We want our own digital high-voltage micro servo, for the swashplates of 450-class model helicopters. Pilots complain that small servos are slow and get sloppy. We expect to sell 10,000 a year. At 7.4 V it should turn 60 degrees in 0.05 s and pull 0.41 N·m stalled, and it should hold 0.14 N·m for a whole flight in 40 °C air. Travel is 180 degrees, with less than 1 degree of play at the horn. People will also twist the horn against the end of its travel. Allow for 0.75 N·m there, from a push on a 10 mm horn. Aim for 18 g without the lead.

It has to drop into the usual bay: an opening of 23.4 x 12.4 mm in a thin frame, and two M2 screws 28.5 mm apart on the centre line. There is 21 mm of room below the frame's face, with 12 mm free past the end where the lead comes out and turns away. The linkages expect the output axis 5.8 mm from the middle of the bay, toward the lead. Horns are the 21-tooth micro type, 4.9 mm across the spline, held by an M2 screw. It plugs into the receiver with a three-way JR plug, runs on 6.0 to 7.4 V, and follows pulses of 1520 µs at neutral, at up to 333 Hz. It flies in dry weather only. A hobby shop should be able to open it and change worn parts of the drive.

We have mills, lathes, grinding and an anodising line, and hob gears down to module 0.3. Outside we can get die casting, stamping, wire erosion, heat treatment, plating, die cutting, board assembly, and moulding in plastics, rubber and sintered steels, though not titanium.

The designer's answer:

## What the horn asks of the motor

Sixty degrees in 0.05 s is 200 rpm. A small coreless motor that runs at 40,000 rpm therefore needs a reduction of about 200:1. A 10 x 13 mm motor gives 1.65 mN·m/A and, with its bridge, has about 4.3 ohm:

- Stall: 7.4 V / 4.3 ohm = 1.7 A, so 2.8 mN·m. Times 198.2 and 0.74 for four meshes, that is 0.41 N·m.
- Holding: 0.14 N·m needs 0.58 A, and 0.58² x 4.2 = 1.4 W in the winding, or 1.9 W at 110 °C.
- A held stall would put 1.7² x 4.2 = 12 W into the same winding, so the board must cut the current.

## Fitting 200:1 into a 12.4 mm bay

| Choice | Taken | Weighed against | Why it loses |
|---|---|---|---|
| Motor | brushed, coreless | brushless | needs six switches, not four, on a board of 9.4 x 10.8 mm |
| Reduction | four spur meshes | three | after a last mesh of 3.2:1, two must give 62:1, or 7.9 each: 71 teeth at module 0.2 are 14.2 mm across |
| Board | flat, beside the motor | under the motor | with the motor's wires still above it, a 0.8 mm board with 1.3 mm for parts on both sides lifts the motor by 3.4 mm: 21.7 mm below the frame, where 21 is allowed |
| Gears | moulded steel | hobbed titanium | at our smallest hob, module 0.3, the 43-tooth wheel is 12.9 mm across |
| Shells | aluminium | glass-filled nylon | about 4 g lighter, but the stop track sees 188 MPa, and moist nylon bears about 120 |

The train runs in line with the output, on two pins. The end pin (x = -6.0) stands almost over the motor's axis (x = -5.4), on a hood above the motor pinion. Each compound gear has its pinion above its wheel, so the gears drop on one by one.

| Mesh | Module | Teeth | Centres, mm | Driven gear, rpm | Stall torque, N·m |
|---|---|---|---|---|---|
| Motor to first | 0.2 | 9:40 | 4.9 | 9,000 | 0.0115 |
| First to second | 0.2 | 12:43 | 5.5 | 2,510 | 0.038 |
| Second to third | 0.25 | 9:35 | 5.5 | 646 | 0.14 |
| Third to output | 0.3 | 10:32 | 6.3 | 202 | 0.41 |

The last wheel is 9.96 mm over its teeth, in a 10.4 mm pocket with 0.8 mm walls, so it fills the width. Its teeth carry 0.41 / 4.8 mm = 85 N. Over a 2.6 mm face at module 0.3, with a form factor of about 0.45, the root sees about 240 MPa. The two slow meshes have 25 degree flanks for thicker roots.

## Holding the output shaft and stopping it

The shaft runs in two ball bearings whose centres are 11.3 mm apart: 6 x 10 x 2.5 above the wheel and 2.5 x 7 x 2.5 deep in the case. At stall the mesh presses with 94 N and a 10 mm horn with 41 N. If both act the same way on the upper bearing, it takes 94 x 8.55/11.3 + 41 x 16.85/11.3 = 132 N, against a static rating of 218 N.

A 1.2 mm coiled pin in the output wheel runs in a track of the case and stops at ±94 degrees. That is 4 degrees outside the commanded travel and inside the potentiometer's ±105. A hand's 0.75 N·m at a 4 mm radius is 188 N. The track's end bears it on 0.95 x 1.05 mm, at 188 MPa, where 6061-T6 yields at 276. That is the mean once bedded in: a 1.2 mm pin first touches the round end of a 1.6 mm track on a line, and dents it.

The potentiometer sits under the output. Its hollow plastic shaft is 0.03 mm tight on the shaft's D-shaped end, so the two turn together without slack.

## Three shells around the heat and the gear centres

The motor is bonded into a 10.03 mm seat, so its heat has a short way into the aluminium. Five grooves round the middle case take off about 0.7 g and add about a third to its outer surface. Behind them the motor's wall is 0.49 mm thick. They are cut after anodising and stay bright.

The gear centres depend on how the top cover sits. The middle pin places it, in a round seat with 0.01 mm of play. The end pin enters a slot 1.01 wide and 1.16 long that points at the middle pin. Its flanks take the driving force, and its length takes the scatter in the pins' distance.

## What each piece is made of, at 10,000 a year

| Piece | Material | Process | What that asks of the shape |
|---|---|---|---|
| Three shells | aluminium 6061-T6 | milled, anodised | pockets open up or down, with round ends |
| Motor pinion | phosphor bronze | turned from drawn pinion wire | one tooth section over its whole length |
| First, second, third gear | 16MnCr5 steel | metal injection moulded, bore sized, case-hardened | draft on cup and web |
| Output gear | 16MnCr5 steel, nickel plated | moulded, tapped, wheel hardened, seats ground | stock on both bearing seats |
| Control board | FR4 | etched, reflowed in a panel | parts on both sides |
| Insulator, pad | PET, foam | die cut | flat outlines |
| Grommet | NBR rubber | compression moulded | side core for the lead |

We buy the motor, potentiometer, bearings, hardened pins and shims, stop pin, M1.4 x 22 screws and JR plug.

## Board, wires and lead

The controller reads the pulse and the potentiometer, and drives an H-bridge. It holds the current under 1.8 A and folds it back to 0.6 A after a second of stall. Its program is still to be written.

Three wires go to the potentiometer and two to the motor, with slack so that the board lifts out. A foam pad presses the board against the middle case. The lead's three 1.2 mm cores leave through a grommet clamped between the lower shells.

## Putting it together and opening it again

1. Press the lower bearing and both pins into the middle case, and bond in the motor with its pinion.
2. Drop on shims and gears, then the output gear with its stop pin and upper bearing. Grease the train and fit the top cover.
3. From below, push the potentiometer on to the spindle, and bond it where it centres itself.
4. Solder the lead and potentiometer to the board, lay it in, and solder the motor's wires.
5. Close the bottom cover with four screws, which run up into the top cover.

One ring of each bearing is pressed and the other slides, so the gearbox opens by hand. The same screws hold both covers, so the bottom one comes loose too.

## Check against the brief

| Target | Verdict |
|---|---|
| Bay 23.4 x 12.4, M2 at 28.5 | met once it sits: body 23 x 12, 2.2 mm holes. To be tested: it must be tilted in, as the grommet stands 2.3 proud |
| 21 mm below the frame, 12 mm past the end | met: 18.3; the grommet takes 2.3 and leaves 9.7 for the lead's bend |
| Output axis, horn, plug | met: 5.8 mm off centre, 21 teeth, 4.9 across, M2, JR |
| 180 degrees | met: stops at ±94 |
| 0.05 s per 60 degrees | missed from a standstill: 40,000 / 198.2 = 202 rpm gives 0.0496 s, almost no margin, and the run-up takes more. The motor needs a faster winding, or the train a lower ratio and the motor more torque; either way the board must allow more than 1.8 A |
| 0.41 N·m stalled | to be tested: rests on 74% efficiency and a cold winding; at 110 °C the same sum gives 0.31 |
| 0.14 N·m held at 40 °C | to be tested: winding estimated at 110 °C; a second of stall then puts 9 J into 0.6 g of copper, 40 K more. The motor maker's limit is still to be had, and sets how soon the board must fold back |
| Play under 1 degree | to be tested: estimated at 0.7 |
| 0.75 N·m by hand | not shown yet: the coiled pin sees 188 N x 0.73 mm, about 800 MPa if it were solid and more as a coil. Its bending and the track's dent must be worked out before release; if the pin would give way, a solid hardened one must be fitted. In the worst direction the upper bearing takes 108 + 112 = 220 N, rated 218, but that rating only marks a dent of a ten-thousandth of the ball's diameter, and a ball bearing at a standstill may take about twice as much |
| 18 g | missed: shells 8.2, motor 4.4, output 2.7, other gears, pins and bearings 2.7, screws 1.1, board and potentiometer 0.7, grommet and plug 0.5: 20.3 g |
| 6.0 to 7.4 V, pulses to 333 Hz | to be tested with the controller's program |
| Dry weather | met: no seals are fitted |
| Opens for repair | missed for the motor and potentiometer, which are bonded in, and for the pins and lower bearing, which are pressed in; to be tested for the gears, as the spindle must pull out of the potentiometer. From the start of sales we offer the middle case as a spare, with motor, potentiometer, lower bearing, pins and gears to match; the shop solders five wires, and its customer pays for some good parts along with the worn one |

Steel costs us about 1.8 g against titanium, which would still leave 18.5 g. Of the choices weighed above, only nylon shells would get below 18 g, and their stop track would give way. So we ask the buyer, and release nothing before the answer: may it weigh 20.3 g, and will a spare middle case do for the bonded and pressed parts? The last mesh is the likeliest to wear. Its flank pressure is estimated at up to 1,130 MPa when holding and 1,930 stalled, where the hardened case endures about 1,300 to 1,500, so frequent stalls shorten its life. A long one does little more, as the board folds it back to the holding current after a second. An endurance run must still show that the play stays under 1 degree; if it doesn't, this mesh needs a wider face.

design.py (build123d, millimetres) builds the pieces and their assembly, and ends with product, the parts list, where each made piece names the folder of its shop programs. Its other words: bodies: what moves as one, the first standing still; joins: how the copies of a body hold; joints: a tree, each at 0 in the pose drawn; couples: gears, screws, belts and cables; cables: drawn only; order: each copy with the way it comes from, and how far; show: about six seconds of the product at work; yearly: how many are made in a year; spec: the ratings, loads, sizes and flows of such a product; drives: what moves each axis; tools: tool points with their payload; tolerances: datums, sizes and fits that matter, by piece.

FILE: design.py
"""Digital high-voltage micro servo: coreless motor, four spur meshes, potentiometer and control board in an aluminium case.

The three shells and the output gear are drawn at their heights over the servo's underside;
every other piece stands on its own origin.
"""
from math import acos, asin, cos, degrees, hypot, pi, radians, sin, sqrt, tan
from typing import NamedTuple

from build123d import *


# ---- Case, outside
LENGTH, WIDTH, HEIGHT, CORNER_R = 23, 12, 27.3, 0.8
LOWER_SEAM, UPPER_SEAM = 3.5, 19.7
EDGE_BREAK, CHAMFER = 0.1, 0.15
LEAD_IN, LEAD_ANGLE = 0.3, 30  # length and flank of the cones that lead one part into another
LEAD_W = LEAD_IN * tan(radians(LEAD_ANGLE))
EAR_SPAN, EAR_T, EAR_R = 32, 1.4, 1
EAR_HOLE_D, EAR_HOLE_PITCH = 2.2, 28.5  # clearance for the M2 screws of a micro servo bay, 23.4 x 12.4
GROOVES, GROOVE_Z, GROOVE_W, GROOVE_PITCH = 5, 5.85, 1.2, 2.25
CORE_L, CORE_W, CORE_R = 21.8, 11, 4.5  # the floor of the grooves
SHOULDER_Z, LEDGE_Z, RIM_BEVEL = 25.65, 26.1, 30  # the rim leans in by this angle
BEVEL_Z = SHOULDER_Z - EDGE_BREAK  # the bevel also breaks the shoulder's edge
SHOULDER_W = 6.35  # the shoulder runs out in rounds of this diameter
PAD_Z, PAD_X, PAD_R, PAD_CORNER_R, PAD_CHAMFER = 26.8, -10.2, 5.6, 0.8, 0.5
CROWN_D, CROWN_CHAMFER = 10, 0.4  # the round boss about the spline
OUTPUT_X = 5.8

# ---- Case screws
SCREW_D, SCREW_PITCH, SCREW_L, SCREW_HEAD_D, SCREW_HEAD_H = 1.4, 0.3, 22, 2.5, 0.8
SCREW_INSET, SCREW_HOLE_D, RECESS_D, RECESS_H = 1.25, 1.6, 3.2, 0.85
SCREWS = [(a * (LENGTH / 2 - SCREW_INSET), b * (WIDTH / 2 - SCREW_INSET)) for a, b in ((1, 1), (-1, 1), (-1, -1), (1, -1))]
SCREW_TAP_DEPTH, SCREW_DRILL_DEPTH = 3.7, 4.6


class Teeth(NamedTuple):
    """Involute teeth; the first one points along +x. Addendum and root fillet are in modules."""
    module: float
    count: int
    shift: float
    pressure_angle: float
    backlash: float = 0
    addendum: float = 0.9
    root_fillet: float = 0.35

    @property
    def pitch_r(self):
        return self.module * self.count / 2

    @property
    def base_r(self):
        return self.pitch_r * cos(radians(self.pressure_angle))

    @property
    def tip_r(self):
        return self.pitch_r + self.module * (self.addendum + self.shift)

    @property
    def root_r(self):
        return self.tip_r - self.module * (2 * self.addendum + 0.25)


def pair(module, pinion_count, wheel_count, shift, pressure_angle, backlash):
    """A pinion that is shifted outward, and its wheel, whose teeth give up the backlash."""
    return Teeth(module, pinion_count, shift, pressure_angle), Teeth(module, wheel_count, -shift, pressure_angle, backlash)


# ---- Gear train: 40/9 x 43/12 x 35/9 x 32/10 = 198.2 : 1; every pinion stands above its wheel
FAST, LOADED = (0.45, 20), (0.3, 25)  # shift and pressure angle; the steeper flank gives the two slow meshes thick roots
BACKLASH, MOTOR_BACKLASH = 0.02, 0.05  # the second takes up the motor's place in its seat
MOTOR_PINION, WHEEL_1 = pair(0.2, 9, 40, *FAST, MOTOR_BACKLASH)
PINION_1, WHEEL_2 = pair(0.2, 12, 43, *FAST, BACKLASH)
PINION_2, WHEEL_3 = pair(0.25, 9, 35, *LOADED, BACKLASH)
PINION_3, OUTPUT_WHEEL = pair(0.3, 10, 32, *LOADED, BACKLASH)
MIDDLE_X = OUTPUT_X - OUTPUT_WHEEL.pitch_r - PINION_3.pitch_r
END_X = MIDDLE_X - WHEEL_3.pitch_r - PINION_2.pitch_r
MOTOR_X = MIDDLE_X - WHEEL_1.pitch_r - MOTOR_PINION.pitch_r
FACE_1, FACE_2, FACE_3, OUTPUT_FACE = 0.9, 0.8, 1.5, 2.6
PRESS, LIGHT_PRESS, RING_PRESS = 0.02, 0.015, 0.005  # interference on a diameter
PUSH_FIT, RING_FIT = 0.01, 0.005  # clearance on a diameter
# A gear on its pin; the output has 0.7 degrees of play. In place of lapping, the hardened gears are sorted and the pins graded to them
RUNNING = 0.01
MIDDLE_PIN_D, MIDDLE_PIN_L, END_PIN_D, END_PIN_L = 1.5, 10.8, 1, 6.8
MIDDLE_BORE, END_BORE = MIDDLE_PIN_D + RUNNING, END_PIN_D + RUNNING
SHIM_D, SHIM_T, SHIM_PLAY = 2.1, 0.1, 0.05
END_PLAY, FACE_GAP = 0.08, 0.2  # of each gear along its axis; between faces that pass each other

# ---- Heights in the gearbox
DECK_UNDER, WELL_Z, PIN_FOOT_Z, HOOD_Z = 14.4, 15, 17, 18.1
GEAR_1_Z, GEAR_2_Z = WELL_Z + 0.15, HOOD_Z + SHIM_T
GEAR_3_Z = GEAR_2_Z + FACE_2 + FACE_GAP
DECK_Z = GEAR_3_Z + FACE_3
OUTPUT_Z = DECK_Z + FACE_GAP
TRAIN_TOP = OUTPUT_Z + OUTPUT_FACE
CEILING_Z, END_BOSS_Z = TRAIN_TOP + 0.3, DECK_Z + 0.8  # the top cover's thrust faces, over the middle pin and the end pin
GEAR_1_L, GEAR_2_L, GEAR_3_L = GEAR_3_Z - SHIM_T - END_PLAY / 2 - GEAR_1_Z, END_BOSS_Z - END_PLAY - GEAR_2_Z, CEILING_Z - END_PLAY / 2 - GEAR_3_Z
MOTOR_PINION_Z, MOTOR_PINION_L = WELL_Z, 1.15
MIDDLE_PIN_Z, END_PIN_Z = 14.9, 16.6  # the press sets the pins to height
DECK_SEATS = [(MIDDLE_X, MIDDLE_PIN_D - PRESS, PIN_FOOT_Z, MIDDLE_PIN_Z), (END_X, END_PIN_D - PRESS, HOOD_Z, END_PIN_Z)]  # x, diameter, mouth, floor
COVER_SEATS = [(MIDDLE_X, MIDDLE_PIN_D + PUSH_FIT, CEILING_Z, MIDDLE_PIN_Z + MIDDLE_PIN_L + FACE_GAP),
               (END_X, END_PIN_D + PUSH_FIT, END_BOSS_Z, END_PIN_Z + END_PIN_L + FACE_GAP)]
# The middle pin places the top cover. The end pin's seat is a slot toward it, so much longer than wide:
# its flanks take the teeth's driving force, and its length the scatter of the pins' distance
END_SLOT = 0.15

# ---- Compound gears
PIN_FOOT_D, CUP_BORE, CUP_D = 2.8, 3.2, 4.4  # the first gear is cupped over the boss that holds the middle pin
CUP_DEPTH, CUP_H = PIN_FOOT_Z + SHIM_T - GEAR_1_Z, GEAR_2_Z - 2 * FACE_GAP - GEAR_1_Z
THRUST_D = 2.3  # the third gear's end, which runs against the top cover
WEB_FROM, WEB_TO, WEB_3_T, WEB_DRAFT = 2.1, 3.4, 0.7, 0.1  # the third wheel is thinned to a web between these radii

# ---- Bearings (bore, outside, width) and their seats
UPPER_BEARING, LOWER_BEARING = (6, 10, 2.5), (2.5, 7, 2.5)
UPPER_BEARING_Z, LOWER_BEARING_Z = TRAIN_TOP + FACE_GAP, 12.4
UPPER_BEARING_TOP, LOWER_BEARING_TOP = UPPER_BEARING_Z + UPPER_BEARING[2], LOWER_BEARING_Z + LOWER_BEARING[2]
UPPER_SEAT_Z = UPPER_BEARING_TOP + END_PLAY
JOURNAL_D, CASE_SEAT_D = UPPER_BEARING[0] + RING_PRESS, LOWER_BEARING[1] - RING_PRESS  # one ring of each bearing is pressed
COVER_SEAT_D, SPINDLE_D = UPPER_BEARING[1] + RING_FIT, LOWER_BEARING[0] - RING_FIT  # the other slides, so the gearbox opens by hand
UPPER_RELIEF_D, LOWER_RELIEF_D, RELIEF = 9, 5.8, 0.1  # each shoulder touches one ring only
GUIDE_D, GUIDE_POINT, SPINDLE_HOLE_D = 7.3, 118, 2.8  # a drilled way leads the lower bearing down to its seat

# ---- Output gear
SPLINE = Teeth(0.21, 21, 0.15, 30, addendum=1, root_fillet=0)  # 21-tooth micro servo spline, 4.9 across
SPLINE_Z, TIP_Z, TIP_CHAMFER = 27, 30.5, 0.35
HORN_SCREW_D, HORN_SCREW_PITCH = 2, 0.4  # M2 horn screw
HORN_TAP_DEPTH, HORN_DRILL_DEPTH = 4, 5
NECK_D, COLLAR_D = 5, 6.7
SHANK_D, SHANK_END_D = 3.25, 3.15  # the shank passes the third and first wheels, and stands on the lower bearing
SPINDLE_Z, FLAT_TOP, ACROSS_FLAT = 8.6, 11.4, 2  # its D-shaped end turns the potentiometer
OUTPUT_WEB_TO, OUTPUT_WEB_T = 3.6, 1.1
TRAVEL, OVERTRAVEL = 180, 4  # the hard stops lie this far outside the commanded travel
STOP_PIN_D, STOP_PIN_L, STOP_PIN_R, STOP_SECTOR, STOP_SECTOR_R = 1.2, 4, 4, 45, 4.95  # for 0.75 N m, a hand on the horn
STOP_PIN_Z = TRAIN_TOP - STOP_PIN_L
TRACK_W, TRACK_Z = 1.6, STOP_PIN_Z - FACE_GAP  # the stop pin runs in this groove of the deck, and meets its ends
TRACK_ANGLE = TRAVEL / 2 + OVERTRAVEL - degrees((TRACK_W - STOP_PIN_D) / 2 / STOP_PIN_R)

# ---- Motor and potentiometer
MOTOR_D, MOTOR_L, MOTOR_SHAFT_D, MOTOR_BOSS_D, MOTOR_BOSS_H, MOTOR_CAP_T = 10, 13, 0.8, 2.4, 0.5, 0.8
MOTOR_TAG_X, MOTOR_TAG_Y, MOTOR_TAG_H, MOTOR_PINION_BORE = 3.1, 0.6, 0.15, MOTOR_SHAFT_D - LIGHT_PRESS
PINION_BORE_BAND = 0.005  # the bore may be so much over its size
POT_D, POT_H, POT_SHAFT_D, POT_GRIP = 9, 3, 4, 0.03  # its hollow plastic shaft is so much tighter than the D that it takes
POT_PEG_D, POT_PEG_H, POT_PEG_Y, POT_PEG_HOLE_H = 1.4, 0.6, 3, 0.8
POT_TAB_X, POT_TAB_PITCH, POT_TAB_H = 3, 1.6, 0.2
GLUE_GAP, MOTOR_SEAT_D = 0.1, MOTOR_D + 0.03  # the close seat sets the first mesh

# ---- Case, inside
BAY_D, BAY_TOP = 9.3, 11.1  # the room for potentiometer, wires and the board's parts
PINION_HOLE_D, PINION_HOLE_TOP = 2.8, 16.3
WELL_D, TRAIN_D = 8.6, 9.5  # the first wheel lies in the well, the second and third in the pocket above it
GEARBOX_PITCH, GEARBOX_D = 2 * OUTPUT_X, 10.4
END_BOSS_D, HOLLOW_W, HOLLOW_FROM, HOLLOW_TOP = 2.6, 3.2, 55, 25.5  # the top cover is lightened round the end pin's boss
SHAFT_HOLE_D = 5.2
SPIGOT_PLAY = 0.06  # across both spigots
TRAY_PITCH, TRAY_D, TRAY_Z, SUMP_D, FLOOR_T, FILM_W, FILM_T = -2 * MOTOR_X, 11, 1.3, 9.8, 0.5, 9.4, 0.1

# ---- Board, beside the motor
BOARD_Z, BOARD_T, BOARD_W, BOARD_START, BOARD_END = 1.9, 0.8, 10.8, 0, 9.4
BOARD_TOP = SPIGOT_Z = BOARD_Z + BOARD_T
FOAM_X, FOAM_L, FOAM_W, FOAM_T, FOAM_R = 7.9, 3, 5, 1.8, 0.5  # under the lead's pads; squeezed by 28%, it holds the board against the middle case's spigot
LEAD_PAD_X, POT_PAD_X, MOTOR_PAD_X, MOTOR_PAD_Y = 8.2, 2, 1.3, 4.2

# ---- Lead, grommet and plug
CORE_D, WIRE_D = 1.2, 0.6
LEAD_Z = BOARD_TOP + CORE_D / 2
BOOT_W, BOOT_H, BOOT_L, BOOT_R, BOOT_DRAFT = 6.4, 3.4, 2.3, 0.6, 5
NOTCH_W, NOTCH_H, SQUEEZE = 5.2, 2.4, 0.4  # closing the case squeezes the grommet on to the lead
LIP, FLANGE_T, FLANGE_R = 0.8, 1.2, 0.4  # the grommet's flange stands out by the lip all round the notch
FLANGE_W, FLANGE_H, FLANGE_FACE = NOTCH_W + 2 * LIP, NOTCH_H + 2 * LIP, (TRAY_PITCH + TRAY_D) / 2
FLANGE_X, FLANGE_POCKET_L, FLANGE_POCKET_W = FLANGE_FACE - FLANGE_T, 2.8, FLANGE_W + 0.1
PLUG_L, PLUG_W, PLUG_T, PLUG_PITCH = 14, 7.9, 2.6, 2.54  # JR servo plug, for 0.64 square pins
COIL_X, COIL_Y, COIL_R, COIL_PITCH, COIL_TURNS = 41, -3, 6.2, 4.6, 3.5
PLUG_AT = (COIL_X - 5, COIL_Y - COIL_PITCH * COIL_TURNS, PLUG_T / 2)

UP = (Align.CENTER, Align.CENTER, Align.MIN)
DOWN = (Align.CENTER, Align.CENTER, Align.MAX)


# ---- Helpers

def level(z):
    return Plane.XY.offset(z)


def polar(r, angle):
    return r * cos(radians(angle)), r * sin(radians(angle))


def rim(part, z):
    """The edges of a part that lie at height z."""
    return part.edges().filter_by(lambda e: abs(e.bounding_box().min.Z - z) < 1e-4 and abs(e.bounding_box().max.Z - z) < 1e-4)


def half_tooth(teeth, r):
    """Half the angle that a tooth takes up at radius r; inside the base circle the flank is radial."""
    phi, psi = radians(teeth.pressure_angle), acos(min(teeth.base_r / r, 1))
    thickness = teeth.module * (pi / 2 + 2 * teeth.shift * tan(phi)) - teeth.backlash
    return degrees(thickness / (2 * teeth.pitch_r) + tan(phi) - phi - tan(psi) + psi)


def root(teeth):
    """The radius at which the root fillet leaves the flank, and the half angle at which it meets the root circle."""
    r = teeth.root_fillet * teeth.module
    centre = teeth.root_r + r
    if centre < hypot(teeth.base_r, r):
        return sqrt(centre ** 2 - r ** 2), half_tooth(teeth, teeth.base_r) + degrees(asin(r / centre))
    return hypot(teeth.base_r, sqrt(centre ** 2 - teeth.base_r ** 2) - r), half_tooth(teeth, centre) + degrees(r / teeth.base_r)


def flank(teeth, steps=5):
    """Radius and half angle of a tooth, from where its involute begins to its tip."""
    first = max(teeth.base_r, root(teeth)[0])
    return [(r, half_tooth(teeth, r)) for r in (first + (teeth.tip_r - first) * (i / steps) ** 1.5 for i in range(steps + 1))]


def toothed(teeth):
    """The outline of a spur gear."""
    side, step, (fillet_top, foot) = flank(teeth), 360 / teeth.count, root(teeth)
    (first, base), (_, tip) = side[0], side[-1]
    with BuildSketch() as outline:
        with BuildLine():
            for at in (k * step for k in range(teeth.count)):
                for way in (-1, 1):
                    Spline([polar(r, at + way * half) for r, half in side])
                    if first > fillet_top:
                        Line(polar(fillet_top, at + way * base), polar(first, at + way * base))
                    if teeth.root_fillet:
                        RadiusArc(polar(fillet_top, at + way * base), polar(teeth.root_r, at + way * foot), way * teeth.root_fillet * teeth.module)
                CenterArc((0, 0), teeth.tip_r, at - tip, 2 * tip)
                CenterArc((0, 0), teeth.root_r, at + foot, step - 2 * foot)
        make_face()
    return outline.sketch


def seat(x, d, mouth, floor, lead=LEAD_IN):
    """The room of a round seat at x, with a lead-in at its mouth."""
    way, wider = (1 if floor > mouth else -1), lead * tan(radians(LEAD_ANGLE))
    with BuildPart() as room:
        with BuildSketch(Plane.XZ):
            with BuildLine():
                Polyline((x, mouth), (x + d / 2 + wider, mouth), (x + d / 2, mouth + way * lead), (x + d / 2, floor), (x, floor), close=True)
            make_face()
        revolve(axis=Axis((x, 0, 0), (0, 0, 1)))
    return room.part


def pocket(x_from, x_to, d, mouth, floor):
    """The room of a round-ended pocket between two centres, with a lead-in at its mouth."""
    way = 1 if floor > mouth else -1
    with BuildPart() as room:
        for width, depth, taper in ((d, abs(floor - mouth), 0), (d + 2 * LEAD_W, LEAD_IN, LEAD_ANGLE)):
            with BuildSketch(Plane(((x_from + x_to) / 2, 0, mouth), x_dir=(1, 0, 0), z_dir=(0, 0, way))):
                SlotCenterToCenter(x_to - x_from, width)
            extrude(amount=depth, taper=taper)
    return room.part


def grommet_room():
    """The notch for the grommet's neck, and the square-shouldered pocket for its flange; each lower shell has half of it."""
    with BuildPart() as room:
        with Locations((LENGTH / 2, 0, LEAD_Z)):
            Box(2 * (LENGTH / 2 - FLANGE_X), NOTCH_W, NOTCH_H)
        with BuildSketch(level(LEAD_Z)):
            with Locations((FLANGE_FACE - FLANGE_POCKET_L / 2, 0)):
                RectangleRounded(FLANGE_POCKET_L, FLANGE_POCKET_W, FLANGE_R)
        extrude(amount=FLANGE_H / 2, both=True)
    return room.part


# ---- The three shells

def make_middle_case():
    with BuildPart() as case:
        with BuildSketch(level(LOWER_SEAM)):
            RectangleRounded(LENGTH, WIDTH, CORNER_R)
        extrude(amount=UPPER_SEAM - LOWER_SEAM)
        # Mounting ears
        with BuildSketch(level(UPPER_SEAM)):
            RectangleRounded(EAR_SPAN, WIDTH, EAR_R)
            with GridLocations(EAR_HOLE_PITCH, 0, 2, 1):
                Circle(EAR_HOLE_D / 2, mode=Mode.SUBTRACT)
        extrude(amount=-EAR_T)
        chamfer(rim(case, UPPER_SEAM), EDGE_BREAK)
        # Cooling grooves, cut bright after anodising; at the corners they pass behind the screws
        with BuildSketch(*[level(GROOVE_Z + k * GROOVE_PITCH) for k in range(GROOVES)]):
            Rectangle(LENGTH + 2, WIDTH + 2)
            RectangleRounded(CORE_L, CORE_W, CORE_R, mode=Mode.SUBTRACT)
        extrude(amount=GROOVE_W, mode=Mode.SUBTRACT)
        # Spigot for the bottom cover, and the deck, which is the spigot for the top cover
        with BuildSketch(level(SPIGOT_Z)):
            SlotCenterToCenter(TRAY_PITCH, TRAY_D - SPIGOT_PLAY)
        extrude(amount=LOWER_SEAM - SPIGOT_Z)
        with BuildSketch(level(UPPER_SEAM)):
            SlotCenterToCenter(GEARBOX_PITCH, GEARBOX_D - SPIGOT_PLAY)
        extrude(amount=DECK_Z - UPPER_SEAM)
        # Bay, motor seat, and the holes for the motor's pinion and the potentiometer's peg
        add(pocket(MOTOR_X, OUTPUT_X, BAY_D, SPIGOT_Z, BAY_TOP), mode=Mode.SUBTRACT)
        add(seat(MOTOR_X, MOTOR_SEAT_D, SPIGOT_Z, DECK_UNDER), mode=Mode.SUBTRACT)
        with Locations((MOTOR_X, 0, DECK_UNDER)):
            Cylinder(PINION_HOLE_D / 2, PINION_HOLE_TOP - DECK_UNDER, align=UP, mode=Mode.SUBTRACT)
        with Locations((OUTPUT_X, POT_PEG_Y, BAY_TOP)):
            Cylinder((POT_PEG_D + GLUE_GAP) / 2, POT_PEG_HOLE_H, align=UP, mode=Mode.SUBTRACT)
        add(grommet_room(), mode=Mode.SUBTRACT)
        # Pocket of the second and third wheels
        with BuildSketch(level(HOOD_Z)):
            SlotCenterPoint(((MIDDLE_X - GEARBOX_PITCH / 2) / 2, 0), (MIDDLE_X, 0), TRAIN_D)
        extrude(amount=DECK_Z - HOOD_Z, mode=Mode.SUBTRACT)
        # Well of the first wheel, round the middle pin's boss; it opens the side of the pinion's hole and leaves a hood over it
        with Locations((MIDDLE_X, 0, WELL_Z)):
            Cylinder(WELL_D / 2, HOOD_Z - WELL_Z, align=UP, mode=Mode.SUBTRACT)
            Cylinder(PIN_FOOT_D / 2, PIN_FOOT_Z - WELL_Z, align=UP)
        # Seat of the lower bearing, with its way from above, and the hole to the potentiometer
        with Locations((OUTPUT_X, 0, WELL_Z)):
            Cylinder(GUIDE_D / 2, DECK_Z - WELL_Z, align=UP, mode=Mode.SUBTRACT)
            Cone(0, GUIDE_D / 2, GUIDE_D / 2 / tan(radians(GUIDE_POINT / 2)), align=DOWN, mode=Mode.SUBTRACT)
            Cylinder(CASE_SEAT_D / 2, WELL_Z - LOWER_BEARING_Z, align=DOWN, mode=Mode.SUBTRACT)
            Cylinder(LOWER_RELIEF_D / 2, WELL_Z - LOWER_BEARING_Z + RELIEF, align=DOWN, mode=Mode.SUBTRACT)
            Cylinder(SPINDLE_HOLE_D / 2, WELL_Z - BAY_TOP, align=DOWN, mode=Mode.SUBTRACT)
        # Track of the stop pin
        with BuildSketch(level(TRACK_Z)):
            with BuildLine(mode=Mode.PRIVATE):
                track = CenterArc((OUTPUT_X, 0), STOP_PIN_R, -TRACK_ANGLE, 2 * TRACK_ANGLE)
            SlotArc(track, TRACK_W)
        extrude(amount=DECK_Z - TRACK_Z, mode=Mode.SUBTRACT)
        # Seats of the gear pins
        for sizes in DECK_SEATS:
            add(seat(*sizes, CHAMFER), mode=Mode.SUBTRACT)
        with Locations(*SCREWS):
            Hole(SCREW_HOLE_D / 2)
    return case.part


def make_top_cover():
    with BuildPart() as cover:
        with BuildSketch(level(UPPER_SEAM)):
            RectangleRounded(LENGTH, WIDTH, CORNER_R)
        extrude(amount=BEVEL_Z - UPPER_SEAM)
        extrude(cover.faces().sort_by(Axis.Z)[-1], amount=LEDGE_Z - BEVEL_Z, taper=RIM_BEVEL)
        chamfer(rim(cover, UPPER_SEAM), EDGE_BREAK)
        # Lower shoulder at the cable end
        with BuildSketch(level(SHOULDER_Z)):
            with BuildLine(mode=Mode.PRIVATE):
                sweep_path = CenterArc((OUTPUT_X, 0), PAD_R + SHOULDER_W / 2, -90, 180)
            SlotArc(sweep_path, SHOULDER_W)
        extrude(amount=LEDGE_Z - SHOULDER_Z, mode=Mode.SUBTRACT)
        # Label pad
        with BuildPart() as pad:
            with BuildSketch(level(SHOULDER_Z)) as plan:
                with Locations((OUTPUT_X, 0)):
                    Circle(PAD_R)
                    Rectangle(OUTPUT_X - PAD_X, 2 * PAD_R, align=(Align.MAX, Align.CENTER))
                fillet(plan.vertices().group_by(Axis.X)[0], PAD_CORNER_R)
            extrude(amount=PAD_Z - SHOULDER_Z)
            chamfer(rim(pad, PAD_Z), PAD_CHAMFER)
        # Round boss
        with Locations((OUTPUT_X, 0, PAD_Z)):
            Cylinder(CROWN_D / 2, HEIGHT - PAD_Z, align=UP)
        chamfer(rim(cover, HEIGHT), CROWN_CHAMFER)
        # Gearbox pocket, with a boss that reaches down to the second gear
        add(pocket(-GEARBOX_PITCH / 2, GEARBOX_PITCH / 2, GEARBOX_D, UPPER_SEAM, CEILING_Z), mode=Mode.SUBTRACT)
        with Locations((END_X, 0, END_BOSS_Z)):
            Cylinder(END_BOSS_D / 2, CEILING_Z - END_BOSS_Z, align=UP)
        with BuildSketch(level(CEILING_Z)):
            with BuildLine(mode=Mode.PRIVATE):
                hollow = CenterArc((END_X, 0), (END_BOSS_D + HOLLOW_W) / 2, HOLLOW_FROM, 360 - 2 * HOLLOW_FROM)
            SlotArc(hollow, HOLLOW_W)
        extrude(amount=HOLLOW_TOP - CEILING_Z, mode=Mode.SUBTRACT)
        # Round seat of the middle pin, slot of the end pin, and seat of the upper bearing
        middle_seat, (x, *end_seat) = COVER_SEATS
        add(seat(*middle_seat), mode=Mode.SUBTRACT)
        add(pocket(x - END_SLOT / 2, x + END_SLOT / 2, *end_seat), mode=Mode.SUBTRACT)
        with Locations((OUTPUT_X, 0, CEILING_Z)):
            Cylinder(COVER_SEAT_D / 2, UPPER_SEAT_Z - CEILING_Z, align=UP, mode=Mode.SUBTRACT)
            Cone(COVER_SEAT_D / 2 + CHAMFER, COVER_SEAT_D / 2, CHAMFER, align=UP, mode=Mode.SUBTRACT)
            Cylinder(UPPER_RELIEF_D / 2, UPPER_SEAT_Z + RELIEF - CEILING_Z, align=UP, mode=Mode.SUBTRACT)
            Cylinder(SHAFT_HOLE_D / 2, HEIGHT - CEILING_Z, align=UP, mode=Mode.SUBTRACT)
        # Blind threads for the case screws
        with Locations(*[(x, y, UPPER_SEAM) for x, y in SCREWS]):
            Cylinder(SCREW_D / 2, SCREW_TAP_DEPTH, align=UP, mode=Mode.SUBTRACT)
            Cylinder((SCREW_D - SCREW_PITCH) / 2, SCREW_DRILL_DEPTH, align=UP, mode=Mode.SUBTRACT)
    return cover.part


def make_bottom_cover():
    with BuildPart() as cover:
        with BuildSketch():
            RectangleRounded(LENGTH, WIDTH, CORNER_R)
        extrude(amount=LOWER_SEAM)
        chamfer(rim(cover, 0) + rim(cover, LOWER_SEAM), EDGE_BREAK)
        # Tray for motor and board, and the sump for the wires and parts under them
        add(pocket(-TRAY_PITCH / 2, TRAY_PITCH / 2, TRAY_D, LOWER_SEAM, TRAY_Z), mode=Mode.SUBTRACT)
        with BuildSketch(level(FLOOR_T)):
            SlotCenterToCenter(TRAY_PITCH, SUMP_D)
        extrude(amount=TRAY_Z - FLOOR_T, mode=Mode.SUBTRACT)
        add(grommet_room(), mode=Mode.SUBTRACT)
        # Corner recesses for the screw heads
        with Locations(*SCREWS):
            Cylinder(RECESS_D / 2, RECESS_H, align=UP, mode=Mode.SUBTRACT)
            Hole(SCREW_HOLE_D / 2)
    return cover.part


# ---- Gears

def spline():
    """The splined end of the output, chamfered at its tip."""
    with BuildPart() as end:
        extrude(level(SPLINE_Z) * toothed(SPLINE), amount=TIP_Z - SPLINE_Z)
        with BuildSketch(Plane.XZ):
            r = SPLINE.tip_r
            Polygon((r - TIP_CHAMFER, TIP_Z), (r + 1, TIP_Z - TIP_CHAMFER - 1), (r + 1, TIP_Z), align=None)
        revolve(axis=Axis.Z, mode=Mode.SUBTRACT)
    return end.part


def output_wheel():
    """The last wheel, hollowed from below to a web; it is solid round the stop pin, where its teeth never mesh."""
    web_z = TRAIN_TOP - OUTPUT_WEB_T
    with BuildPart() as gear:
        extrude(level(OUTPUT_Z) * toothed(OUTPUT_WHEEL), amount=OUTPUT_FACE)
        with BuildSketch(Plane.XZ):
            Polygon((SHANK_D / 2, OUTPUT_Z), (OUTPUT_WEB_TO, OUTPUT_Z), (OUTPUT_WEB_TO - WEB_DRAFT, web_z), (WEB_FROM, web_z), align=None)
        revolve(axis=Axis.Z, mode=Mode.SUBTRACT)
        with BuildSketch(Plane.XZ.rotated((0, 0, -STOP_SECTOR / 2))):
            with Locations((0, OUTPUT_Z)):
                Rectangle(STOP_SECTOR_R, OUTPUT_FACE, align=Align.MIN)
        revolve(axis=Axis.Z, revolution_arc=STOP_SECTOR)
    return gear.part


def output_shaft(stock=0, draft=0):
    """From below: spindle with its flat, shank, collar, journal and neck. The moulding has stock and draft on spindle and journal."""
    spindle_r, journal_r = SPINDLE_D / 2 + stock, JOURNAL_D / 2 + stock
    with BuildPart() as shaft:
        with BuildSketch(Plane.XZ):
            Polygon((0, SPINDLE_Z), (SPINDLE_D / 2 - LEAD_W, SPINDLE_Z), (spindle_r, SPINDLE_Z + LEAD_IN * (1 + stock / LEAD_W)),
                    (spindle_r + draft, LOWER_BEARING_TOP), (SHANK_END_D / 2, LOWER_BEARING_TOP), (SHANK_D / 2, OUTPUT_Z), (SHANK_D / 2, TRAIN_TOP),
                    (COLLAR_D / 2, TRAIN_TOP), (COLLAR_D / 2, UPPER_BEARING_Z), (journal_r + draft, UPPER_BEARING_Z),
                    (journal_r, UPPER_BEARING_TOP - LEAD_IN * (1 + stock / LEAD_W)), (JOURNAL_D / 2 - LEAD_W, UPPER_BEARING_TOP),
                    (NECK_D / 2, UPPER_BEARING_TOP), (NECK_D / 2, SPLINE_Z), (0, SPLINE_Z), align=None)
        revolve(axis=Axis.Z)
        with BuildSketch(Plane.XZ):
            flat = ACROSS_FLAT - SPINDLE_D / 2
            Polygon((flat - LEAD_W, SPINDLE_Z), (SHANK_D, SPINDLE_Z), (SHANK_D, FLAT_TOP), (flat, FLAT_TOP), (flat, SPINDLE_Z + LEAD_IN), align=None)
        extrude(amount=SHANK_D, both=True, mode=Mode.SUBTRACT)
    return shaft.part


def make_output_gear():
    with BuildPart() as gear:
        add(spline())
        # Shaft, wheel and the hole for the stop pin
        add(output_shaft())
        add(output_wheel())
        with Locations((STOP_PIN_R, 0, TRAIN_TOP)):
            Hole(STOP_PIN_D / 2)
        # Thread for the horn screw
        with Locations((0, 0, TIP_Z)):
            CounterSinkHole(HORN_SCREW_D / 2, HORN_SCREW_D / 2 + EDGE_BREAK, HORN_TAP_DEPTH, counter_sink_angle=90)
            Hole((HORN_SCREW_D - HORN_SCREW_PITCH) / 2, HORN_DRILL_DEPTH)
    return gear.part


def make_motor_pinion():
    with BuildPart() as gear:
        extrude(toothed(MOTOR_PINION), amount=MOTOR_PINION_L)
        Hole(MOTOR_PINION_BORE / 2)
        Cone(MOTOR_PINION_BORE / 2 + EDGE_BREAK, MOTOR_PINION_BORE / 2, EDGE_BREAK, align=UP, mode=Mode.SUBTRACT)
    return gear.part


# The compound gears are wheel and pinion in one piece, free on a pin; z = 0 is the wheel's underside.

def make_first_gear(bore=MIDDLE_BORE):
    with BuildPart() as gear:
        extrude(toothed(WHEEL_1), amount=FACE_1)
        Cone(CUP_D / 2 + WEB_DRAFT, CUP_D / 2, CUP_H, align=UP)
        extrude(toothed(PINION_1), amount=GEAR_1_L)
        Cone(CUP_BORE / 2 + WEB_DRAFT, CUP_BORE / 2, CUP_DEPTH, align=UP, mode=Mode.SUBTRACT)
        add(seat(0, bore, CUP_DEPTH, GEAR_1_L, CHAMFER), mode=Mode.SUBTRACT)
    return gear.part


def make_second_gear(bore=END_BORE):
    with BuildPart() as gear:
        extrude(toothed(WHEEL_2), amount=FACE_2)
        extrude(toothed(PINION_2), amount=GEAR_2_L)
        add(seat(0, bore, 0, GEAR_2_L), mode=Mode.SUBTRACT)
    return gear.part


def make_third_gear(bore=MIDDLE_BORE):
    with BuildPart() as gear:
        extrude(toothed(WHEEL_3), amount=FACE_3)
        with BuildSketch(Plane.XZ):
            Polygon((WEB_FROM + WEB_DRAFT, WEB_3_T), (WEB_TO - WEB_DRAFT, WEB_3_T), (WEB_TO, FACE_3), (WEB_FROM, FACE_3), align=None)
        revolve(axis=Axis.Z, mode=Mode.SUBTRACT)
        extrude(toothed(PINION_3), amount=TRAIN_TOP - GEAR_3_Z)
        Cylinder(THRUST_D / 2, GEAR_3_L, align=UP)
        add(seat(0, bore, 0, GEAR_3_L), mode=Mode.SUBTRACT)
    return gear.part


# ---- Board, insulator, foam pad and grommet

def make_control_board():
    with BuildPart() as board:
        with BuildSketch():
            SlotCenterToCenter(TRAY_PITCH, BOARD_W)
            with Locations((BOARD_START, 0)):
                Rectangle(BOARD_END - BOARD_START, WIDTH, align=(Align.MIN, Align.CENTER), mode=Mode.INTERSECT)
        extrude(amount=BOARD_T)
    return board.part


def make_insulator():
    with BuildPart() as film:
        with BuildSketch():
            SlotCenterToCenter(TRAY_PITCH, FILM_W)
        extrude(amount=FILM_T)
    return film.part


def make_foam_pad():
    """At its free thickness."""
    with BuildPart() as pad:
        with BuildSketch():
            RectangleRounded(FOAM_L, FOAM_W, FOAM_R)
        extrude(amount=FOAM_T)
    return pad.part


def make_grommet():
    """Its origin is where the lead passes the case's end face."""
    with BuildPart() as grommet:
        with BuildSketch(Plane.YZ):
            RectangleRounded(BOOT_W, BOOT_H, BOOT_R)
        extrude(amount=BOOT_L, taper=BOOT_DRAFT)
        # Neck and inner flange
        with BuildSketch(Plane.YZ):
            Rectangle(NOTCH_W, NOTCH_H + SQUEEZE)
        extrude(amount=FLANGE_X - LENGTH / 2)
        with BuildSketch():
            with Locations((FLANGE_X - LENGTH / 2, 0)):
                RectangleRounded(FLANGE_T, FLANGE_W, FLANGE_R, align=(Align.MIN, Align.CENTER))
        extrude(amount=FLANGE_H / 2, both=True)
        with BuildSketch(Plane.YZ):
            SlotCenterToCenter(2 * CORE_D, CORE_D)
        extrude(amount=LENGTH, both=True, mode=Mode.SUBTRACT)
    return grommet.part


# ---- Bought pieces

def make_motor_can():
    """Can, end cap and the fixed magnet inside the winding; z = 0 is the front face."""
    with BuildPart() as can:
        Cylinder(MOTOR_D / 2, MOTOR_L, align=DOWN)
        fillet(rim(can, 0), 0.4)
        Cylinder(MOTOR_BOSS_D / 2, MOTOR_BOSS_H, align=UP)
        with BuildSketch(Plane.XZ):
            back = MOTOR_CAP_T - MOTOR_L
            Polygon((0, back), (4.4, back), (4.4, -0.6), (3.5, -0.6), (3.5, back + 1.8), (0, back + 1.8), align=None)
        revolve(axis=Axis.Z, mode=Mode.SUBTRACT)
        with Locations((0, 0, MOTOR_BOSS_H)):
            Hole(MOTOR_SHAFT_D / 2 + 0.02, MOTOR_L - 1)
        # Solder tags
        with Locations((MOTOR_TAG_X, 0, -MOTOR_L)), GridLocations(0, 2 * MOTOR_TAG_Y, 1, 2):
            Box(1.5, 0.7, MOTOR_TAG_H, align=DOWN)
    return can.part


def make_motor_rotor():
    """Shaft and hollow winding."""
    back, tip = MOTOR_CAP_T - MOTOR_L + 0.3, MOTOR_PINION_Z + MOTOR_PINION_L - DECK_UNDER
    with BuildPart() as rotor:
        with BuildSketch(Plane.XZ):
            Polygon((0, back), (4.2, back), (4.2, -1), (3.7, -1), (3.7, back + 1.2), (MOTOR_SHAFT_D / 2, back + 1.2), (MOTOR_SHAFT_D / 2, tip), (0, tip), align=None)
        revolve(axis=Axis.Z)
    return rotor.part


def make_pot_body():
    """z = 0 is the face that lies against the bay's ceiling."""
    with BuildPart() as pot:
        Cylinder(POT_D / 2, POT_H, align=DOWN)
        chamfer(rim(pot, 0), LEAD_IN)
        Hole(POT_SHAFT_D / 2 + 0.02)
        with Locations((0, POT_PEG_Y)):
            Cylinder(POT_PEG_D / 2, POT_PEG_H, align=UP)
        chamfer(rim(pot, POT_PEG_H), CHAMFER)
        with Locations((POT_TAB_X, 0, -POT_H)), GridLocations(0, POT_TAB_PITCH, 1, 3):
            Box(1.5, 0.9, POT_TAB_H, align=DOWN)
    return pot.part


def make_pot_shaft():
    """The hollow shaft that carries the wiper."""
    with BuildPart() as shaft:
        with BuildSketch(level(-RELIEF)):
            Circle(POT_SHAFT_D / 2)
        extrude(amount=RELIEF - POT_H)
        with BuildSketch():
            Circle((SPINDLE_D - POT_GRIP) / 2)
            with Locations((ACROSS_FLAT - (SPINDLE_D + POT_GRIP) / 2, 0)):
                Rectangle(POT_SHAFT_D, POT_SHAFT_D, align=(Align.MIN, Align.CENTER), mode=Mode.SUBTRACT)
        extrude(amount=-POT_H, mode=Mode.SUBTRACT)
    return shaft.part


def inner_ring(bore, outside, width):
    with BuildPart() as ring:
        Cylinder(bore / 2 + (outside - bore) / 8, width, align=UP)
        Hole(bore / 2)
    return ring.part


def outer_ring(bore, outside, width):
    # One solid with its balls and cage
    race = (outside - bore) / 8
    with BuildPart() as ring:
        Cylinder(outside / 2, width, align=UP)
        chamfer(ring.edges().filter_by(GeomType.CIRCLE), EDGE_BREAK)
        Hole(bore / 2 + race + 0.03)
        with Locations((0, 0, 0), (0, 0, width)):
            Cylinder(outside / 2 - race, 0.3, mode=Mode.SUBTRACT)
    return ring.part


def make_upper_inner_ring():
    return inner_ring(*UPPER_BEARING)


def make_upper_outer_ring():
    return outer_ring(*UPPER_BEARING)


def make_lower_inner_ring():
    return inner_ring(*LOWER_BEARING)


def make_lower_outer_ring():
    return outer_ring(*LOWER_BEARING)


def dowel(d, length):
    with BuildPart() as pin:
        Cylinder(d / 2, length, align=UP)
        chamfer(pin.edges().filter_by(GeomType.CIRCLE), CHAMFER)
    return pin.part


def make_middle_pin():
    return dowel(MIDDLE_PIN_D, MIDDLE_PIN_L)


def make_end_pin():
    return dowel(END_PIN_D, END_PIN_L)


def make_stop_pin():
    # A coiled pin, drawn solid and at its fitted size
    return dowel(STOP_PIN_D, STOP_PIN_L)


def shim(pin_d):
    with BuildPart() as washer:
        Cylinder(SHIM_D / 2, SHIM_T, align=UP)
        Hole((pin_d + SHIM_PLAY) / 2)
    return washer.part


def make_shim():
    return shim(MIDDLE_PIN_D)


def make_end_shim():
    return shim(END_PIN_D)


def make_case_screw():
    with BuildPart() as screw:
        Cylinder(SCREW_HEAD_D / 2, SCREW_HEAD_H, align=UP)
        fillet(rim(screw, SCREW_HEAD_H), 0.3)
        with Locations((0, 0, SCREW_HEAD_H)):
            for turn in (0, 90):
                Box(1.5, 0.35, 0.55, rotation=(0, 0, turn), align=DOWN, mode=Mode.SUBTRACT)
        Cylinder(SCREW_D / 2, SCREW_L, align=DOWN)
        chamfer(rim(screw, -SCREW_L), CHAMFER)
    return screw.part


def make_plug_housing():
    """The lead enters at x = 0 and the pins at the far end; two bevelled edges key it in the receiver."""
    with BuildPart() as plug:
        Box(PLUG_L, PLUG_W, PLUG_T, align=(Align.MIN, Align.CENTER, Align.CENTER))
        chamfer(plug.edges().filter_by(Axis.X).group_by(Axis.Z)[0], 0.5)
        with GridLocations(0, PLUG_PITCH, 1, 3):
            Box(PLUG_L - 0.8, 1.7, 1.7, align=(Align.MIN, Align.CENTER, Align.CENTER), mode=Mode.SUBTRACT)
            Box(3 * PLUG_L, 1.1, 1.1, mode=Mode.SUBTRACT)
        # A latch for each contact, in its window
        with BuildSketch(level(PLUG_T / 2)):
            with Locations((5.5, 0)), GridLocations(0, PLUG_PITCH, 1, 3):
                Rectangle(5, 1.7)
            with Locations((4.7, 0)), GridLocations(0, PLUG_PITCH, 1, 3):
                Rectangle(3.4, 1.1, mode=Mode.SUBTRACT)
        extrude(amount=-0.5, mode=Mode.SUBTRACT)
    return plug.part


def make_plug_contact():
    """Crimp barrel, and a box for a 0.64 square pin."""
    with BuildPart() as contact:
        with BuildSketch(Plane.YZ.offset(1)):
            Circle(0.8)
            Circle(CORE_D / 2, mode=Mode.SUBTRACT)
        extrude(amount=5.5)
        with BuildSketch(Plane.YZ.offset(6.5)):
            Rectangle(1.7, 1.7)
            Rectangle(0.64, 0.64, mode=Mode.SUBTRACT)
        extrude(amount=PLUG_L - 0.8 - 6.5)
    return contact.part


# ---- Each gear is turned so that its teeth lie in the gaps of the next

def meshing_turn(pinion_teeth, wheel_teeth, wheel_turn, toward):
    """The turn of a pinion that stands in direction toward (degrees) from its wheel."""
    return toward + 180 + 180 / pinion_teeth.count - (wheel_turn - toward) * wheel_teeth.count / pinion_teeth.count

TURN_3 = meshing_turn(PINION_3, OUTPUT_WHEEL, 0, 180)
TURN_2 = meshing_turn(PINION_2, WHEEL_3, TURN_3, 180)
TURN_1 = meshing_turn(PINION_1, WHEEL_2, TURN_2, 0)
MOTOR_TURN = meshing_turn(MOTOR_PINION, WHEEL_1, TURN_1, 180)

if __name__ == "__main__":
    screw, middle_shim, contact = make_case_screw(), make_shim(), make_plug_contact()
    plug_place = Pos(PLUG_AT) * Rot(0, 0, 180)
    assembly = Compound(children=[
        Location() * make_middle_case(),  # Middle case-1
        Location() * make_top_cover(),  # Top cover-1
        Location() * make_bottom_cover(),  # Bottom cover-1
        *[Pos(x, y, RECESS_H) * Rot(180, 0, 0) * screw for x, y in SCREWS],  # Case screw
        Pos(MOTOR_X, 0, DECK_UNDER) * make_motor_can(),  # Motor can-1
        Pos(MOTOR_X, 0, DECK_UNDER) * make_motor_rotor(),  # Motor rotor-1
        Pos(MOTOR_X, 0, MOTOR_PINION_Z) * Rot(0, 0, MOTOR_TURN) * make_motor_pinion(),  # Motor pinion-1
        Pos(MIDDLE_X, 0, MIDDLE_PIN_Z) * make_middle_pin(),  # Middle pin-1
        Pos(END_X, 0, END_PIN_Z) * make_end_pin(),  # End pin-1
        *[Pos(MIDDLE_X, 0, z) * middle_shim for z in (PIN_FOOT_Z, GEAR_3_Z - SHIM_T)],  # Shim
        Pos(END_X, 0, HOOD_Z) * make_end_shim(),  # End shim-1
        Pos(MIDDLE_X, 0, GEAR_1_Z) * Rot(0, 0, TURN_1) * make_first_gear(),  # First gear-1
        Pos(END_X, 0, GEAR_2_Z) * Rot(0, 0, TURN_2) * make_second_gear(),  # Second gear-1
        Pos(MIDDLE_X, 0, GEAR_3_Z) * Rot(0, 0, TURN_3) * make_third_gear(),  # Third gear-1
        Pos(OUTPUT_X, 0, 0) * make_output_gear(),  # Output gear-1
        Pos(OUTPUT_X + STOP_PIN_R, 0, STOP_PIN_Z) * make_stop_pin(),  # Stop pin-1
        Pos(OUTPUT_X, 0, UPPER_BEARING_Z) * make_upper_inner_ring(),  # Upper bearing inner ring-1
        Pos(OUTPUT_X, 0, UPPER_BEARING_Z) * make_upper_outer_ring(),  # Upper bearing outer ring-1
        Pos(OUTPUT_X, 0, LOWER_BEARING_Z) * make_lower_inner_ring(),  # Lower bearing inner ring-1
        Pos(OUTPUT_X, 0, LOWER_BEARING_Z) * make_lower_outer_ring(),  # Lower bearing outer ring-1
        Pos(OUTPUT_X, 0, BAY_TOP) * make_pot_body(),  # Potentiometer-1
        Pos(OUTPUT_X, 0, BAY_TOP) * make_pot_shaft(),  # Potentiometer shaft-1
        Pos(0, 0, BOARD_Z) * make_control_board(),  # Control board-1
        Pos(0, 0, FLOOR_T) * make_insulator(),  # Insulator-1
        Pos(FOAM_X, 0, FLOOR_T + FILM_T) * make_foam_pad(),  # Foam pad-1
        Pos(LENGTH / 2, 0, LEAD_Z) * make_grommet(),  # Grommet-1
        plug_place * make_plug_housing(),  # Plug housing-1
        *[plug_place * Pos(0, k * PLUG_PITCH, 0) * contact for k in (-1, 0, 1)],  # Plug contact
    ])


# ---- Wiring

def lead_core(k):
    """The way of one core of the flat lead (k = -1, 0, 1): from its pad through the grommet, round a loop and a coil, into its contact."""
    loop = [((17, 0.1, 3.3), (1, 0.1, 0.15)), ((20.6, 1.3, 7), (0, 0.25, 1)), ((17, 3.1, 10.8), (-1, 0.3, 0)), ((12.9, 5.4, 6.3), (0, 0.1, -1)),
            ((17.2, 2.2, 0.7), (1, -0.8, 0)), ((22.4, -1.8, 1.1), (1, -0.35, 0.3)), ((29, COIL_Y + 0.3, 5.4), (1, -0.05, 0.85)),
            ((35.4, COIL_Y + 0.3, 11.2), (1, 0, 0.85))]
    lean = -COIL_PITCH / (2 * pi * COIL_R)
    for quarter in range(int(4 * COIL_TURNS)):
        up, out = polar(1, 90 * quarter)
        loop.append(((COIL_X + COIL_R * out, COIL_Y - COIL_PITCH * quarter / 4, PLUG_AT[2] + COIL_R * (1 + up)), (up, lean, -out)))
    way = [((x, k * CORE_D, LEAD_Z), (1, 0, 0)) for x in (LEAD_PAD_X, FLANGE_X, LENGTH / 2 + BOOT_L)]
    for point, heading in loop:
        heading = Vector(heading).normalized()
        across = (Vector(0, 1, 0) - heading * heading.Y).normalized()
        way.append((Vector(point) + across * k * CORE_D, heading))
    way += [((x, PLUG_AT[1] + k * pitch, PLUG_AT[2]), (-1, 0, 0)) for x, pitch in ((COIL_X, 1.5 * CORE_D), (PLUG_AT[0], PLUG_PITCH), (PLUG_AT[0] - 4, PLUG_PITCH))]
    return [["case", list(point), list(heading)] for point, heading in way]


def pot_wire(k):
    """From a tab of the potentiometer to its pad, in a loop that is long enough to solder the board outside the case."""
    y, high, low, r = k * POT_TAB_PITCH, BAY_TOP - POT_H - POT_TAB_H - WIRE_D / 2, BOARD_TOP + WIRE_D / 2, 3 * WIRE_D
    way = [((OUTPUT_X + POT_TAB_X, y, high), (-1, 0, 0)), ((POT_PAD_X, y, high), (-1, 0, 0)), ((POT_PAD_X - r, y, high - r), (0, 0, -1)),
           ((POT_PAD_X - r, y, low + r), (0, 0, -1)), ((POT_PAD_X, y, low), (1, 0, 0))]
    return [["case", list(point), list(heading)] for point, heading in way]


def motor_wire(k):
    """From a tag on the motor's end cap, round a slack loop that lies flat in the sump, to its pad on the board's underside."""
    z, r = DECK_UNDER - MOTOR_L - MOTOR_TAG_H - WIRE_D / 2, (MOTOR_PAD_Y - MOTOR_TAG_Y) / 2
    way = [((MOTOR_X + MOTOR_TAG_X, k * MOTOR_TAG_Y, z), (-1, 0, 0)), ((MOTOR_X, k * MOTOR_TAG_Y, z), (-1, 0, 0)),
           ((MOTOR_X - r, k * (MOTOR_TAG_Y + r), z), (0, k, 0)), ((MOTOR_X, k * MOTOR_PAD_Y, z), (1, 0, 0)),
           ((MOTOR_X + MOTOR_TAG_X, k * MOTOR_PAD_Y, z), (1, 0, 0)), ((MOTOR_PAD_X, k * MOTOR_PAD_Y, BOARD_Z - WIRE_D / 2), (1, 0, 0))]
    return [["case", list(point), list(heading)] for point, heading in way]


def hinge(name, body, x, z, **more):
    return {"name": name, "type": "hinge", "on": "case", "moves": body, "at": [x, 0, z], "axis": [0, 0, 1], **more}


def mesh(follows, drive, pinion_teeth, wheel_teeth, between):
    return {"follows": follows, "drive": drive, "ratio": -wheel_teeth.count / pinion_teeth.count, "between": between}


ALUMINIUM, BRONZE = "aluminium 6061-T6", "phosphor bronze"
GEAR_STEEL = "case-hardening steel 16MnCr5"
MOTOR = "coreless motor 10 x 13, shaft 0.8, solder tags, 7.4 V, 4.2 ohm, 1.65 mN m/A, 40000 rpm"
POTENTIOMETER = "servo potentiometer 9 mm, 5k linear, 210 deg, hollow plastic shaft for a 2.5 D spindle"
UPPER, LOWER = "open ball bearing MR106 6 x 10 x 2.5, static rating 218 N", "open ball bearing 692X 2.5 x 7 x 2.5, static rating 127 N"
PLUG = "JR servo DC power plug with signal pin, 3-way, 2.54 mm, gold-plated crimp contacts, 3 A"
FROM_ABOVE, FROM_BELOW = [0, 0, 1], [0, 0, -1]

product = {
    "name": "Digital high-voltage coreless micro servo",
    "yearly": 10000,
    "pieces": {
        "Middle case": {"folder": "middle_case", "material": ALUMINIUM, "finish": "#e0182e anodised aluminium"},
        "Top cover": {"folder": "top_cover", "material": ALUMINIUM, "finish": "#141416 anodised aluminium",
                      "threads": [{"male": False, "d": SCREW_D, "pitch": SCREW_PITCH, "from": [x, y, UPPER_SEAM], "to": [x, y, UPPER_SEAM + SCREW_TAP_DEPTH]} for x, y in SCREWS]},
        "Bottom cover": {"folder": "bottom_cover", "material": ALUMINIUM, "finish": "#141416 anodised aluminium"},
        "Motor pinion": {"folder": "motor_pinion", "material": BRONZE, "finish": "bronze"},
        "First gear": {"folder": "first_gear", "material": GEAR_STEEL, "finish": "steel"},
        "Second gear": {"folder": "second_gear", "material": GEAR_STEEL, "finish": "steel"},
        "Third gear": {"folder": "third_gear", "material": GEAR_STEEL, "finish": "steel"},
        "Output gear": {"folder": "output_gear", "material": GEAR_STEEL, "finish": "nickel"},
        "Control board": {"folder": "control_board", "material": "FR4", "finish": "green plastic"},
        "Insulator": {"folder": "insulator", "material": "PET", "finish": "white plastic"},
        "Foam pad": {"folder": "foam_pad", "material": "foam", "finish": "black foam"},
        "Grommet": {"folder": "grommet", "material": "rubber NBR", "finish": "black rubber"},
        "Case screw": {"bought": "precision pan head screw M1.4 x 22, head 2.5 x 0.8, cross recess, with locking patch", "material": "steel", "finish": "blackened steel",
                       "threads": [{"male": True, "d": SCREW_D, "pitch": SCREW_PITCH, "from": [0, 0, 0], "to": [0, 0, -SCREW_L]}]},
        "Motor can": {"bought": MOTOR, "material": "steel", "finish": "nickel", "grams": 3.8},
        "Motor rotor": {"bought": MOTOR, "material": "copper", "finish": "copper", "grams": 0.6},
        "Potentiometer": {"bought": POTENTIOMETER, "material": "PBT-GF30", "finish": "black plastic", "grams": 0.35},
        "Potentiometer shaft": {"bought": POTENTIOMETER, "material": "acetal (POM)", "finish": "white plastic", "grams": 0.05},
        "Upper bearing inner ring": {"bought": UPPER, "material": "steel", "finish": "steel", "grams": 0.18},
        "Upper bearing outer ring": {"bought": UPPER, "material": "steel", "finish": "steel", "grams": 0.37},
        "Lower bearing inner ring": {"bought": LOWER, "material": "steel", "finish": "steel", "grams": 0.1},
        "Lower bearing outer ring": {"bought": LOWER, "material": "steel", "finish": "steel", "grams": 0.3},
        "Middle pin": {"bought": "needle roller pin 1.5 x 10.8, 100Cr6, 60 HRC, in grades of 0.002", "material": "steel", "finish": "steel"},
        "End pin": {"bought": "needle roller pin 1 x 6.8, 100Cr6, 60 HRC, in grades of 0.002", "material": "steel", "finish": "steel"},
        "Stop pin": {"bought": "coiled spring pin 1.2 x 4, ISO 8750", "material": "steel", "finish": "steel"},
        "Shim": {"bought": "shim washer 1.55 x 2.1 x 0.1, hardened steel", "material": "steel", "finish": "steel"},
        "End shim": {"bought": "shim washer 1.05 x 2.1 x 0.1, hardened steel", "material": "steel", "finish": "steel"},
        "Plug housing": {"bought": PLUG, "material": "PA6", "finish": "black plastic", "grams": 0.2},
        "Plug contact": {"bought": PLUG, "material": "phosphor bronze", "finish": "gold", "grams": 0.07},
    },
    "bodies": {
        "case": ["Middle case-1"],
        "output": ["Output gear-1", "Stop pin-1", "Upper bearing inner ring-1", "Lower bearing inner ring-1", "Potentiometer shaft-1"],
        "third gear": ["Third gear-1"],
        "second gear": ["Second gear-1"],
        "first gear": ["First gear-1"],
        "rotor": ["Motor rotor-1", "Motor pinion-1"],
    },
    # The bearings' sliding rings need no join: they are shut in by the shoulders of shank and cover
    "joins": [
        ["Motor can-1", "Middle case-1", "glue"],
        ["Potentiometer-1", "Middle case-1", "glue"],
        ["Insulator-1", "Bottom cover-1", "glue"],
        ["Foam pad-1", "Insulator-1", "glue"],
        ["Motor pinion-1", "Motor rotor-1", "press"],
        ["Middle pin-1", "Middle case-1", "press"],
        ["End pin-1", "Middle case-1", "press"],
        ["Stop pin-1", "Output gear-1", "press"],
        ["Upper bearing inner ring-1", "Output gear-1", "press"],
        ["Lower bearing outer ring-1", "Middle case-1", "press"],
        ["Potentiometer shaft-1", "Output gear-1", "press"],
    ],
    "joints": [
        hinge("output", "output", OUTPUT_X, UPPER_BEARING_Z, range=[-TRAVEL / 2, TRAVEL / 2]),
        hinge("third gear", "third gear", MIDDLE_X, GEAR_3_Z),
        hinge("second gear", "second gear", END_X, GEAR_2_Z),
        hinge("first gear", "first gear", MIDDLE_X, GEAR_1_Z),
        hinge("rotor", "rotor", MOTOR_X, DECK_UNDER),
    ],
    "couples": [
        mesh("third gear", "output", PINION_3, OUTPUT_WHEEL, ["Third gear-1", "Output gear-1"]),
        mesh("second gear", "third gear", PINION_2, WHEEL_3, ["Second gear-1", "Third gear-1"]),
        mesh("first gear", "second gear", PINION_1, WHEEL_2, ["First gear-1", "Second gear-1"]),
        mesh("rotor", "first gear", MOTOR_PINION, WHEEL_1, ["Motor pinion-1", "First gear-1"]),
    ],
    # 1.7 A gives 2.8 mN m; x 198.2 x 0.74 efficiency = 0.41 N m stalled, a third of it continuously; 40000 rpm / 198.2 = 60 deg in 0.05 s
    "drives": [{"joint": "output", "by": ["Motor can-1", "Motor rotor-1"], "rated": 0.14, "peak": 0.41, "speed": 1200, "brake": False}],
    # The bearings stand 11.3 apart; stalled, the upper takes up to 132 N and the lower 43 N.
    "tools": [{"on": "Output gear-1", "at": [OUTPUT_X, 0, TIP_Z], "payload_kg": 1.4}],
    # Rails: VBAT, 6.0 to 7.4 V and 1.7 A stalled, from the receiver by the plug (3 A) and the red and brown cores to J1;
    #        +3V3, 2 mA, from regulator U2, for controller U1 and the potentiometer.
    # Command: pulses of 1520 us at neutral, up to 333 Hz, by the orange core to J1 and U1.
    # Motor: bridge Q1 to Q4 (5 A), each switch on a pin of its own, red and black wire from J2. U1 chops the low sides at 100 kHz, which keeps the
    #        current smooth, and brakes with both on. It reads shunt R6, holds the current under 1.8 A, and folds it back to the rated 0.6 A after
    #        a second of stall.
    # Potentiometer: +3V3, wiper and ground by three wires from RV1's pads; the wiper goes to U1's converter.
    # There is no holding brake and no stop button: taking VBAT away stops the drive.
    # The lead is one three-core ribbon, drawn as its cores
    "cables": [
        *[{"d": CORE_D, "finish": colour, "through": lead_core(k)} for k, colour in ((-1, "#f7901e plastic"), (0, "#d9201e plastic"), (1, "#6b2a1c plastic"))],
        *[{"d": WIRE_D, "finish": colour, "through": pot_wire(k)} for k, colour in ((-1, "red plastic"), (0, "yellow plastic"), (1, "black plastic"))],
        *[{"d": WIRE_D, "finish": colour, "through": motor_wire(k)} for k, colour in ((-1, "red plastic"), (1, "black plastic"))],
    ],
    # The gears drop on one by one, and are greased before the top cover goes on. The potentiometer goes on to the spindle in view, centres itself
    # there and is then bonded. The lead is bonded into the grommet, and it and the potentiometer's wires are soldered, before the board goes in;
    # the motor's wires are laid on the board's open side after. The plug is crimped on beforehand, but listed last
    "order": [
        {"put": ["Middle case-1"]},
        {"put": ["Lower bearing inner ring-1", "Lower bearing outer ring-1"], "from": FROM_ABOVE, "travel": 10},
        {"put": ["Middle pin-1", "End pin-1"], "from": FROM_ABOVE, "travel": 8},
        {"group": "motor", "steps": [{"put": ["Motor can-1", "Motor rotor-1"]}, {"put": ["Motor pinion-1"], "from": FROM_ABOVE, "travel": 4}]},
        {"put": ["@motor"], "from": FROM_BELOW, "travel": 16},
        {"put": ["Shim-1", "End shim-1"], "from": FROM_ABOVE, "travel": 12},
        {"put": ["First gear-1"], "from": FROM_ABOVE, "travel": 12},
        {"put": ["Second gear-1"], "from": FROM_ABOVE, "travel": 10},
        {"put": ["Shim-2"], "from": FROM_ABOVE, "travel": 8},
        {"put": ["Third gear-1"], "from": FROM_ABOVE, "travel": 8},
        {"group": "output", "steps": [
            {"put": ["Output gear-1"]},
            {"put": ["Stop pin-1"], "from": FROM_BELOW, "travel": 16},
            {"put": ["Upper bearing inner ring-1", "Upper bearing outer ring-1"], "from": FROM_ABOVE, "travel": 8}]},
        {"put": ["@output"], "from": FROM_ABOVE, "travel": 20},
        {"put": ["Top cover-1"], "from": FROM_ABOVE, "travel": 14},
        {"put": ["Potentiometer-1", "Potentiometer shaft-1"], "from": FROM_BELOW, "travel": 12},
        {"put": ["Grommet-1"], "from": FROM_BELOW, "travel": 6},
        {"put": ["Control board-1"], "from": FROM_BELOW, "travel": 6},
        {"group": "tray", "steps": [
            {"put": ["Bottom cover-1"]},
            {"put": ["Insulator-1"], "from": FROM_ABOVE, "travel": 6},
            {"put": ["Foam pad-1"], "from": FROM_ABOVE, "travel": 6}]},
        {"put": ["@tray"], "from": FROM_BELOW, "travel": 8},
        {"put": [f"Case screw-{k + 1}" for k in range(len(SCREWS))], "from": FROM_BELOW, "travel": 25},
        {"put": ["Plug housing-1", "Plug contact-1", "Plug contact-2", "Plug contact-3"], "from": [-1, 0, 0], "travel": 10},
    ],
    "show": [{"move": {"output": angle}, "seconds": seconds} for angle, seconds in ((90, 1), (-90, 1.8), (0, 1), (30, 0.5), (-30, 0.8), (0, 0.5))],
    # The pinion drives by its grip alone, so its bore is held closer than it is tight
    "tolerances": {"Motor pinion": {"features": [{"at": [0, 0, MOTOR_PINION_L / 2], "d": MOTOR_PINION_BORE, "size": [0, PINION_BORE_BAND]}]}},
    "spec": {"grams": 18, "volts": 7.4, "loads": [{"joint": "output", "newton_metres": 0.41}]},
}
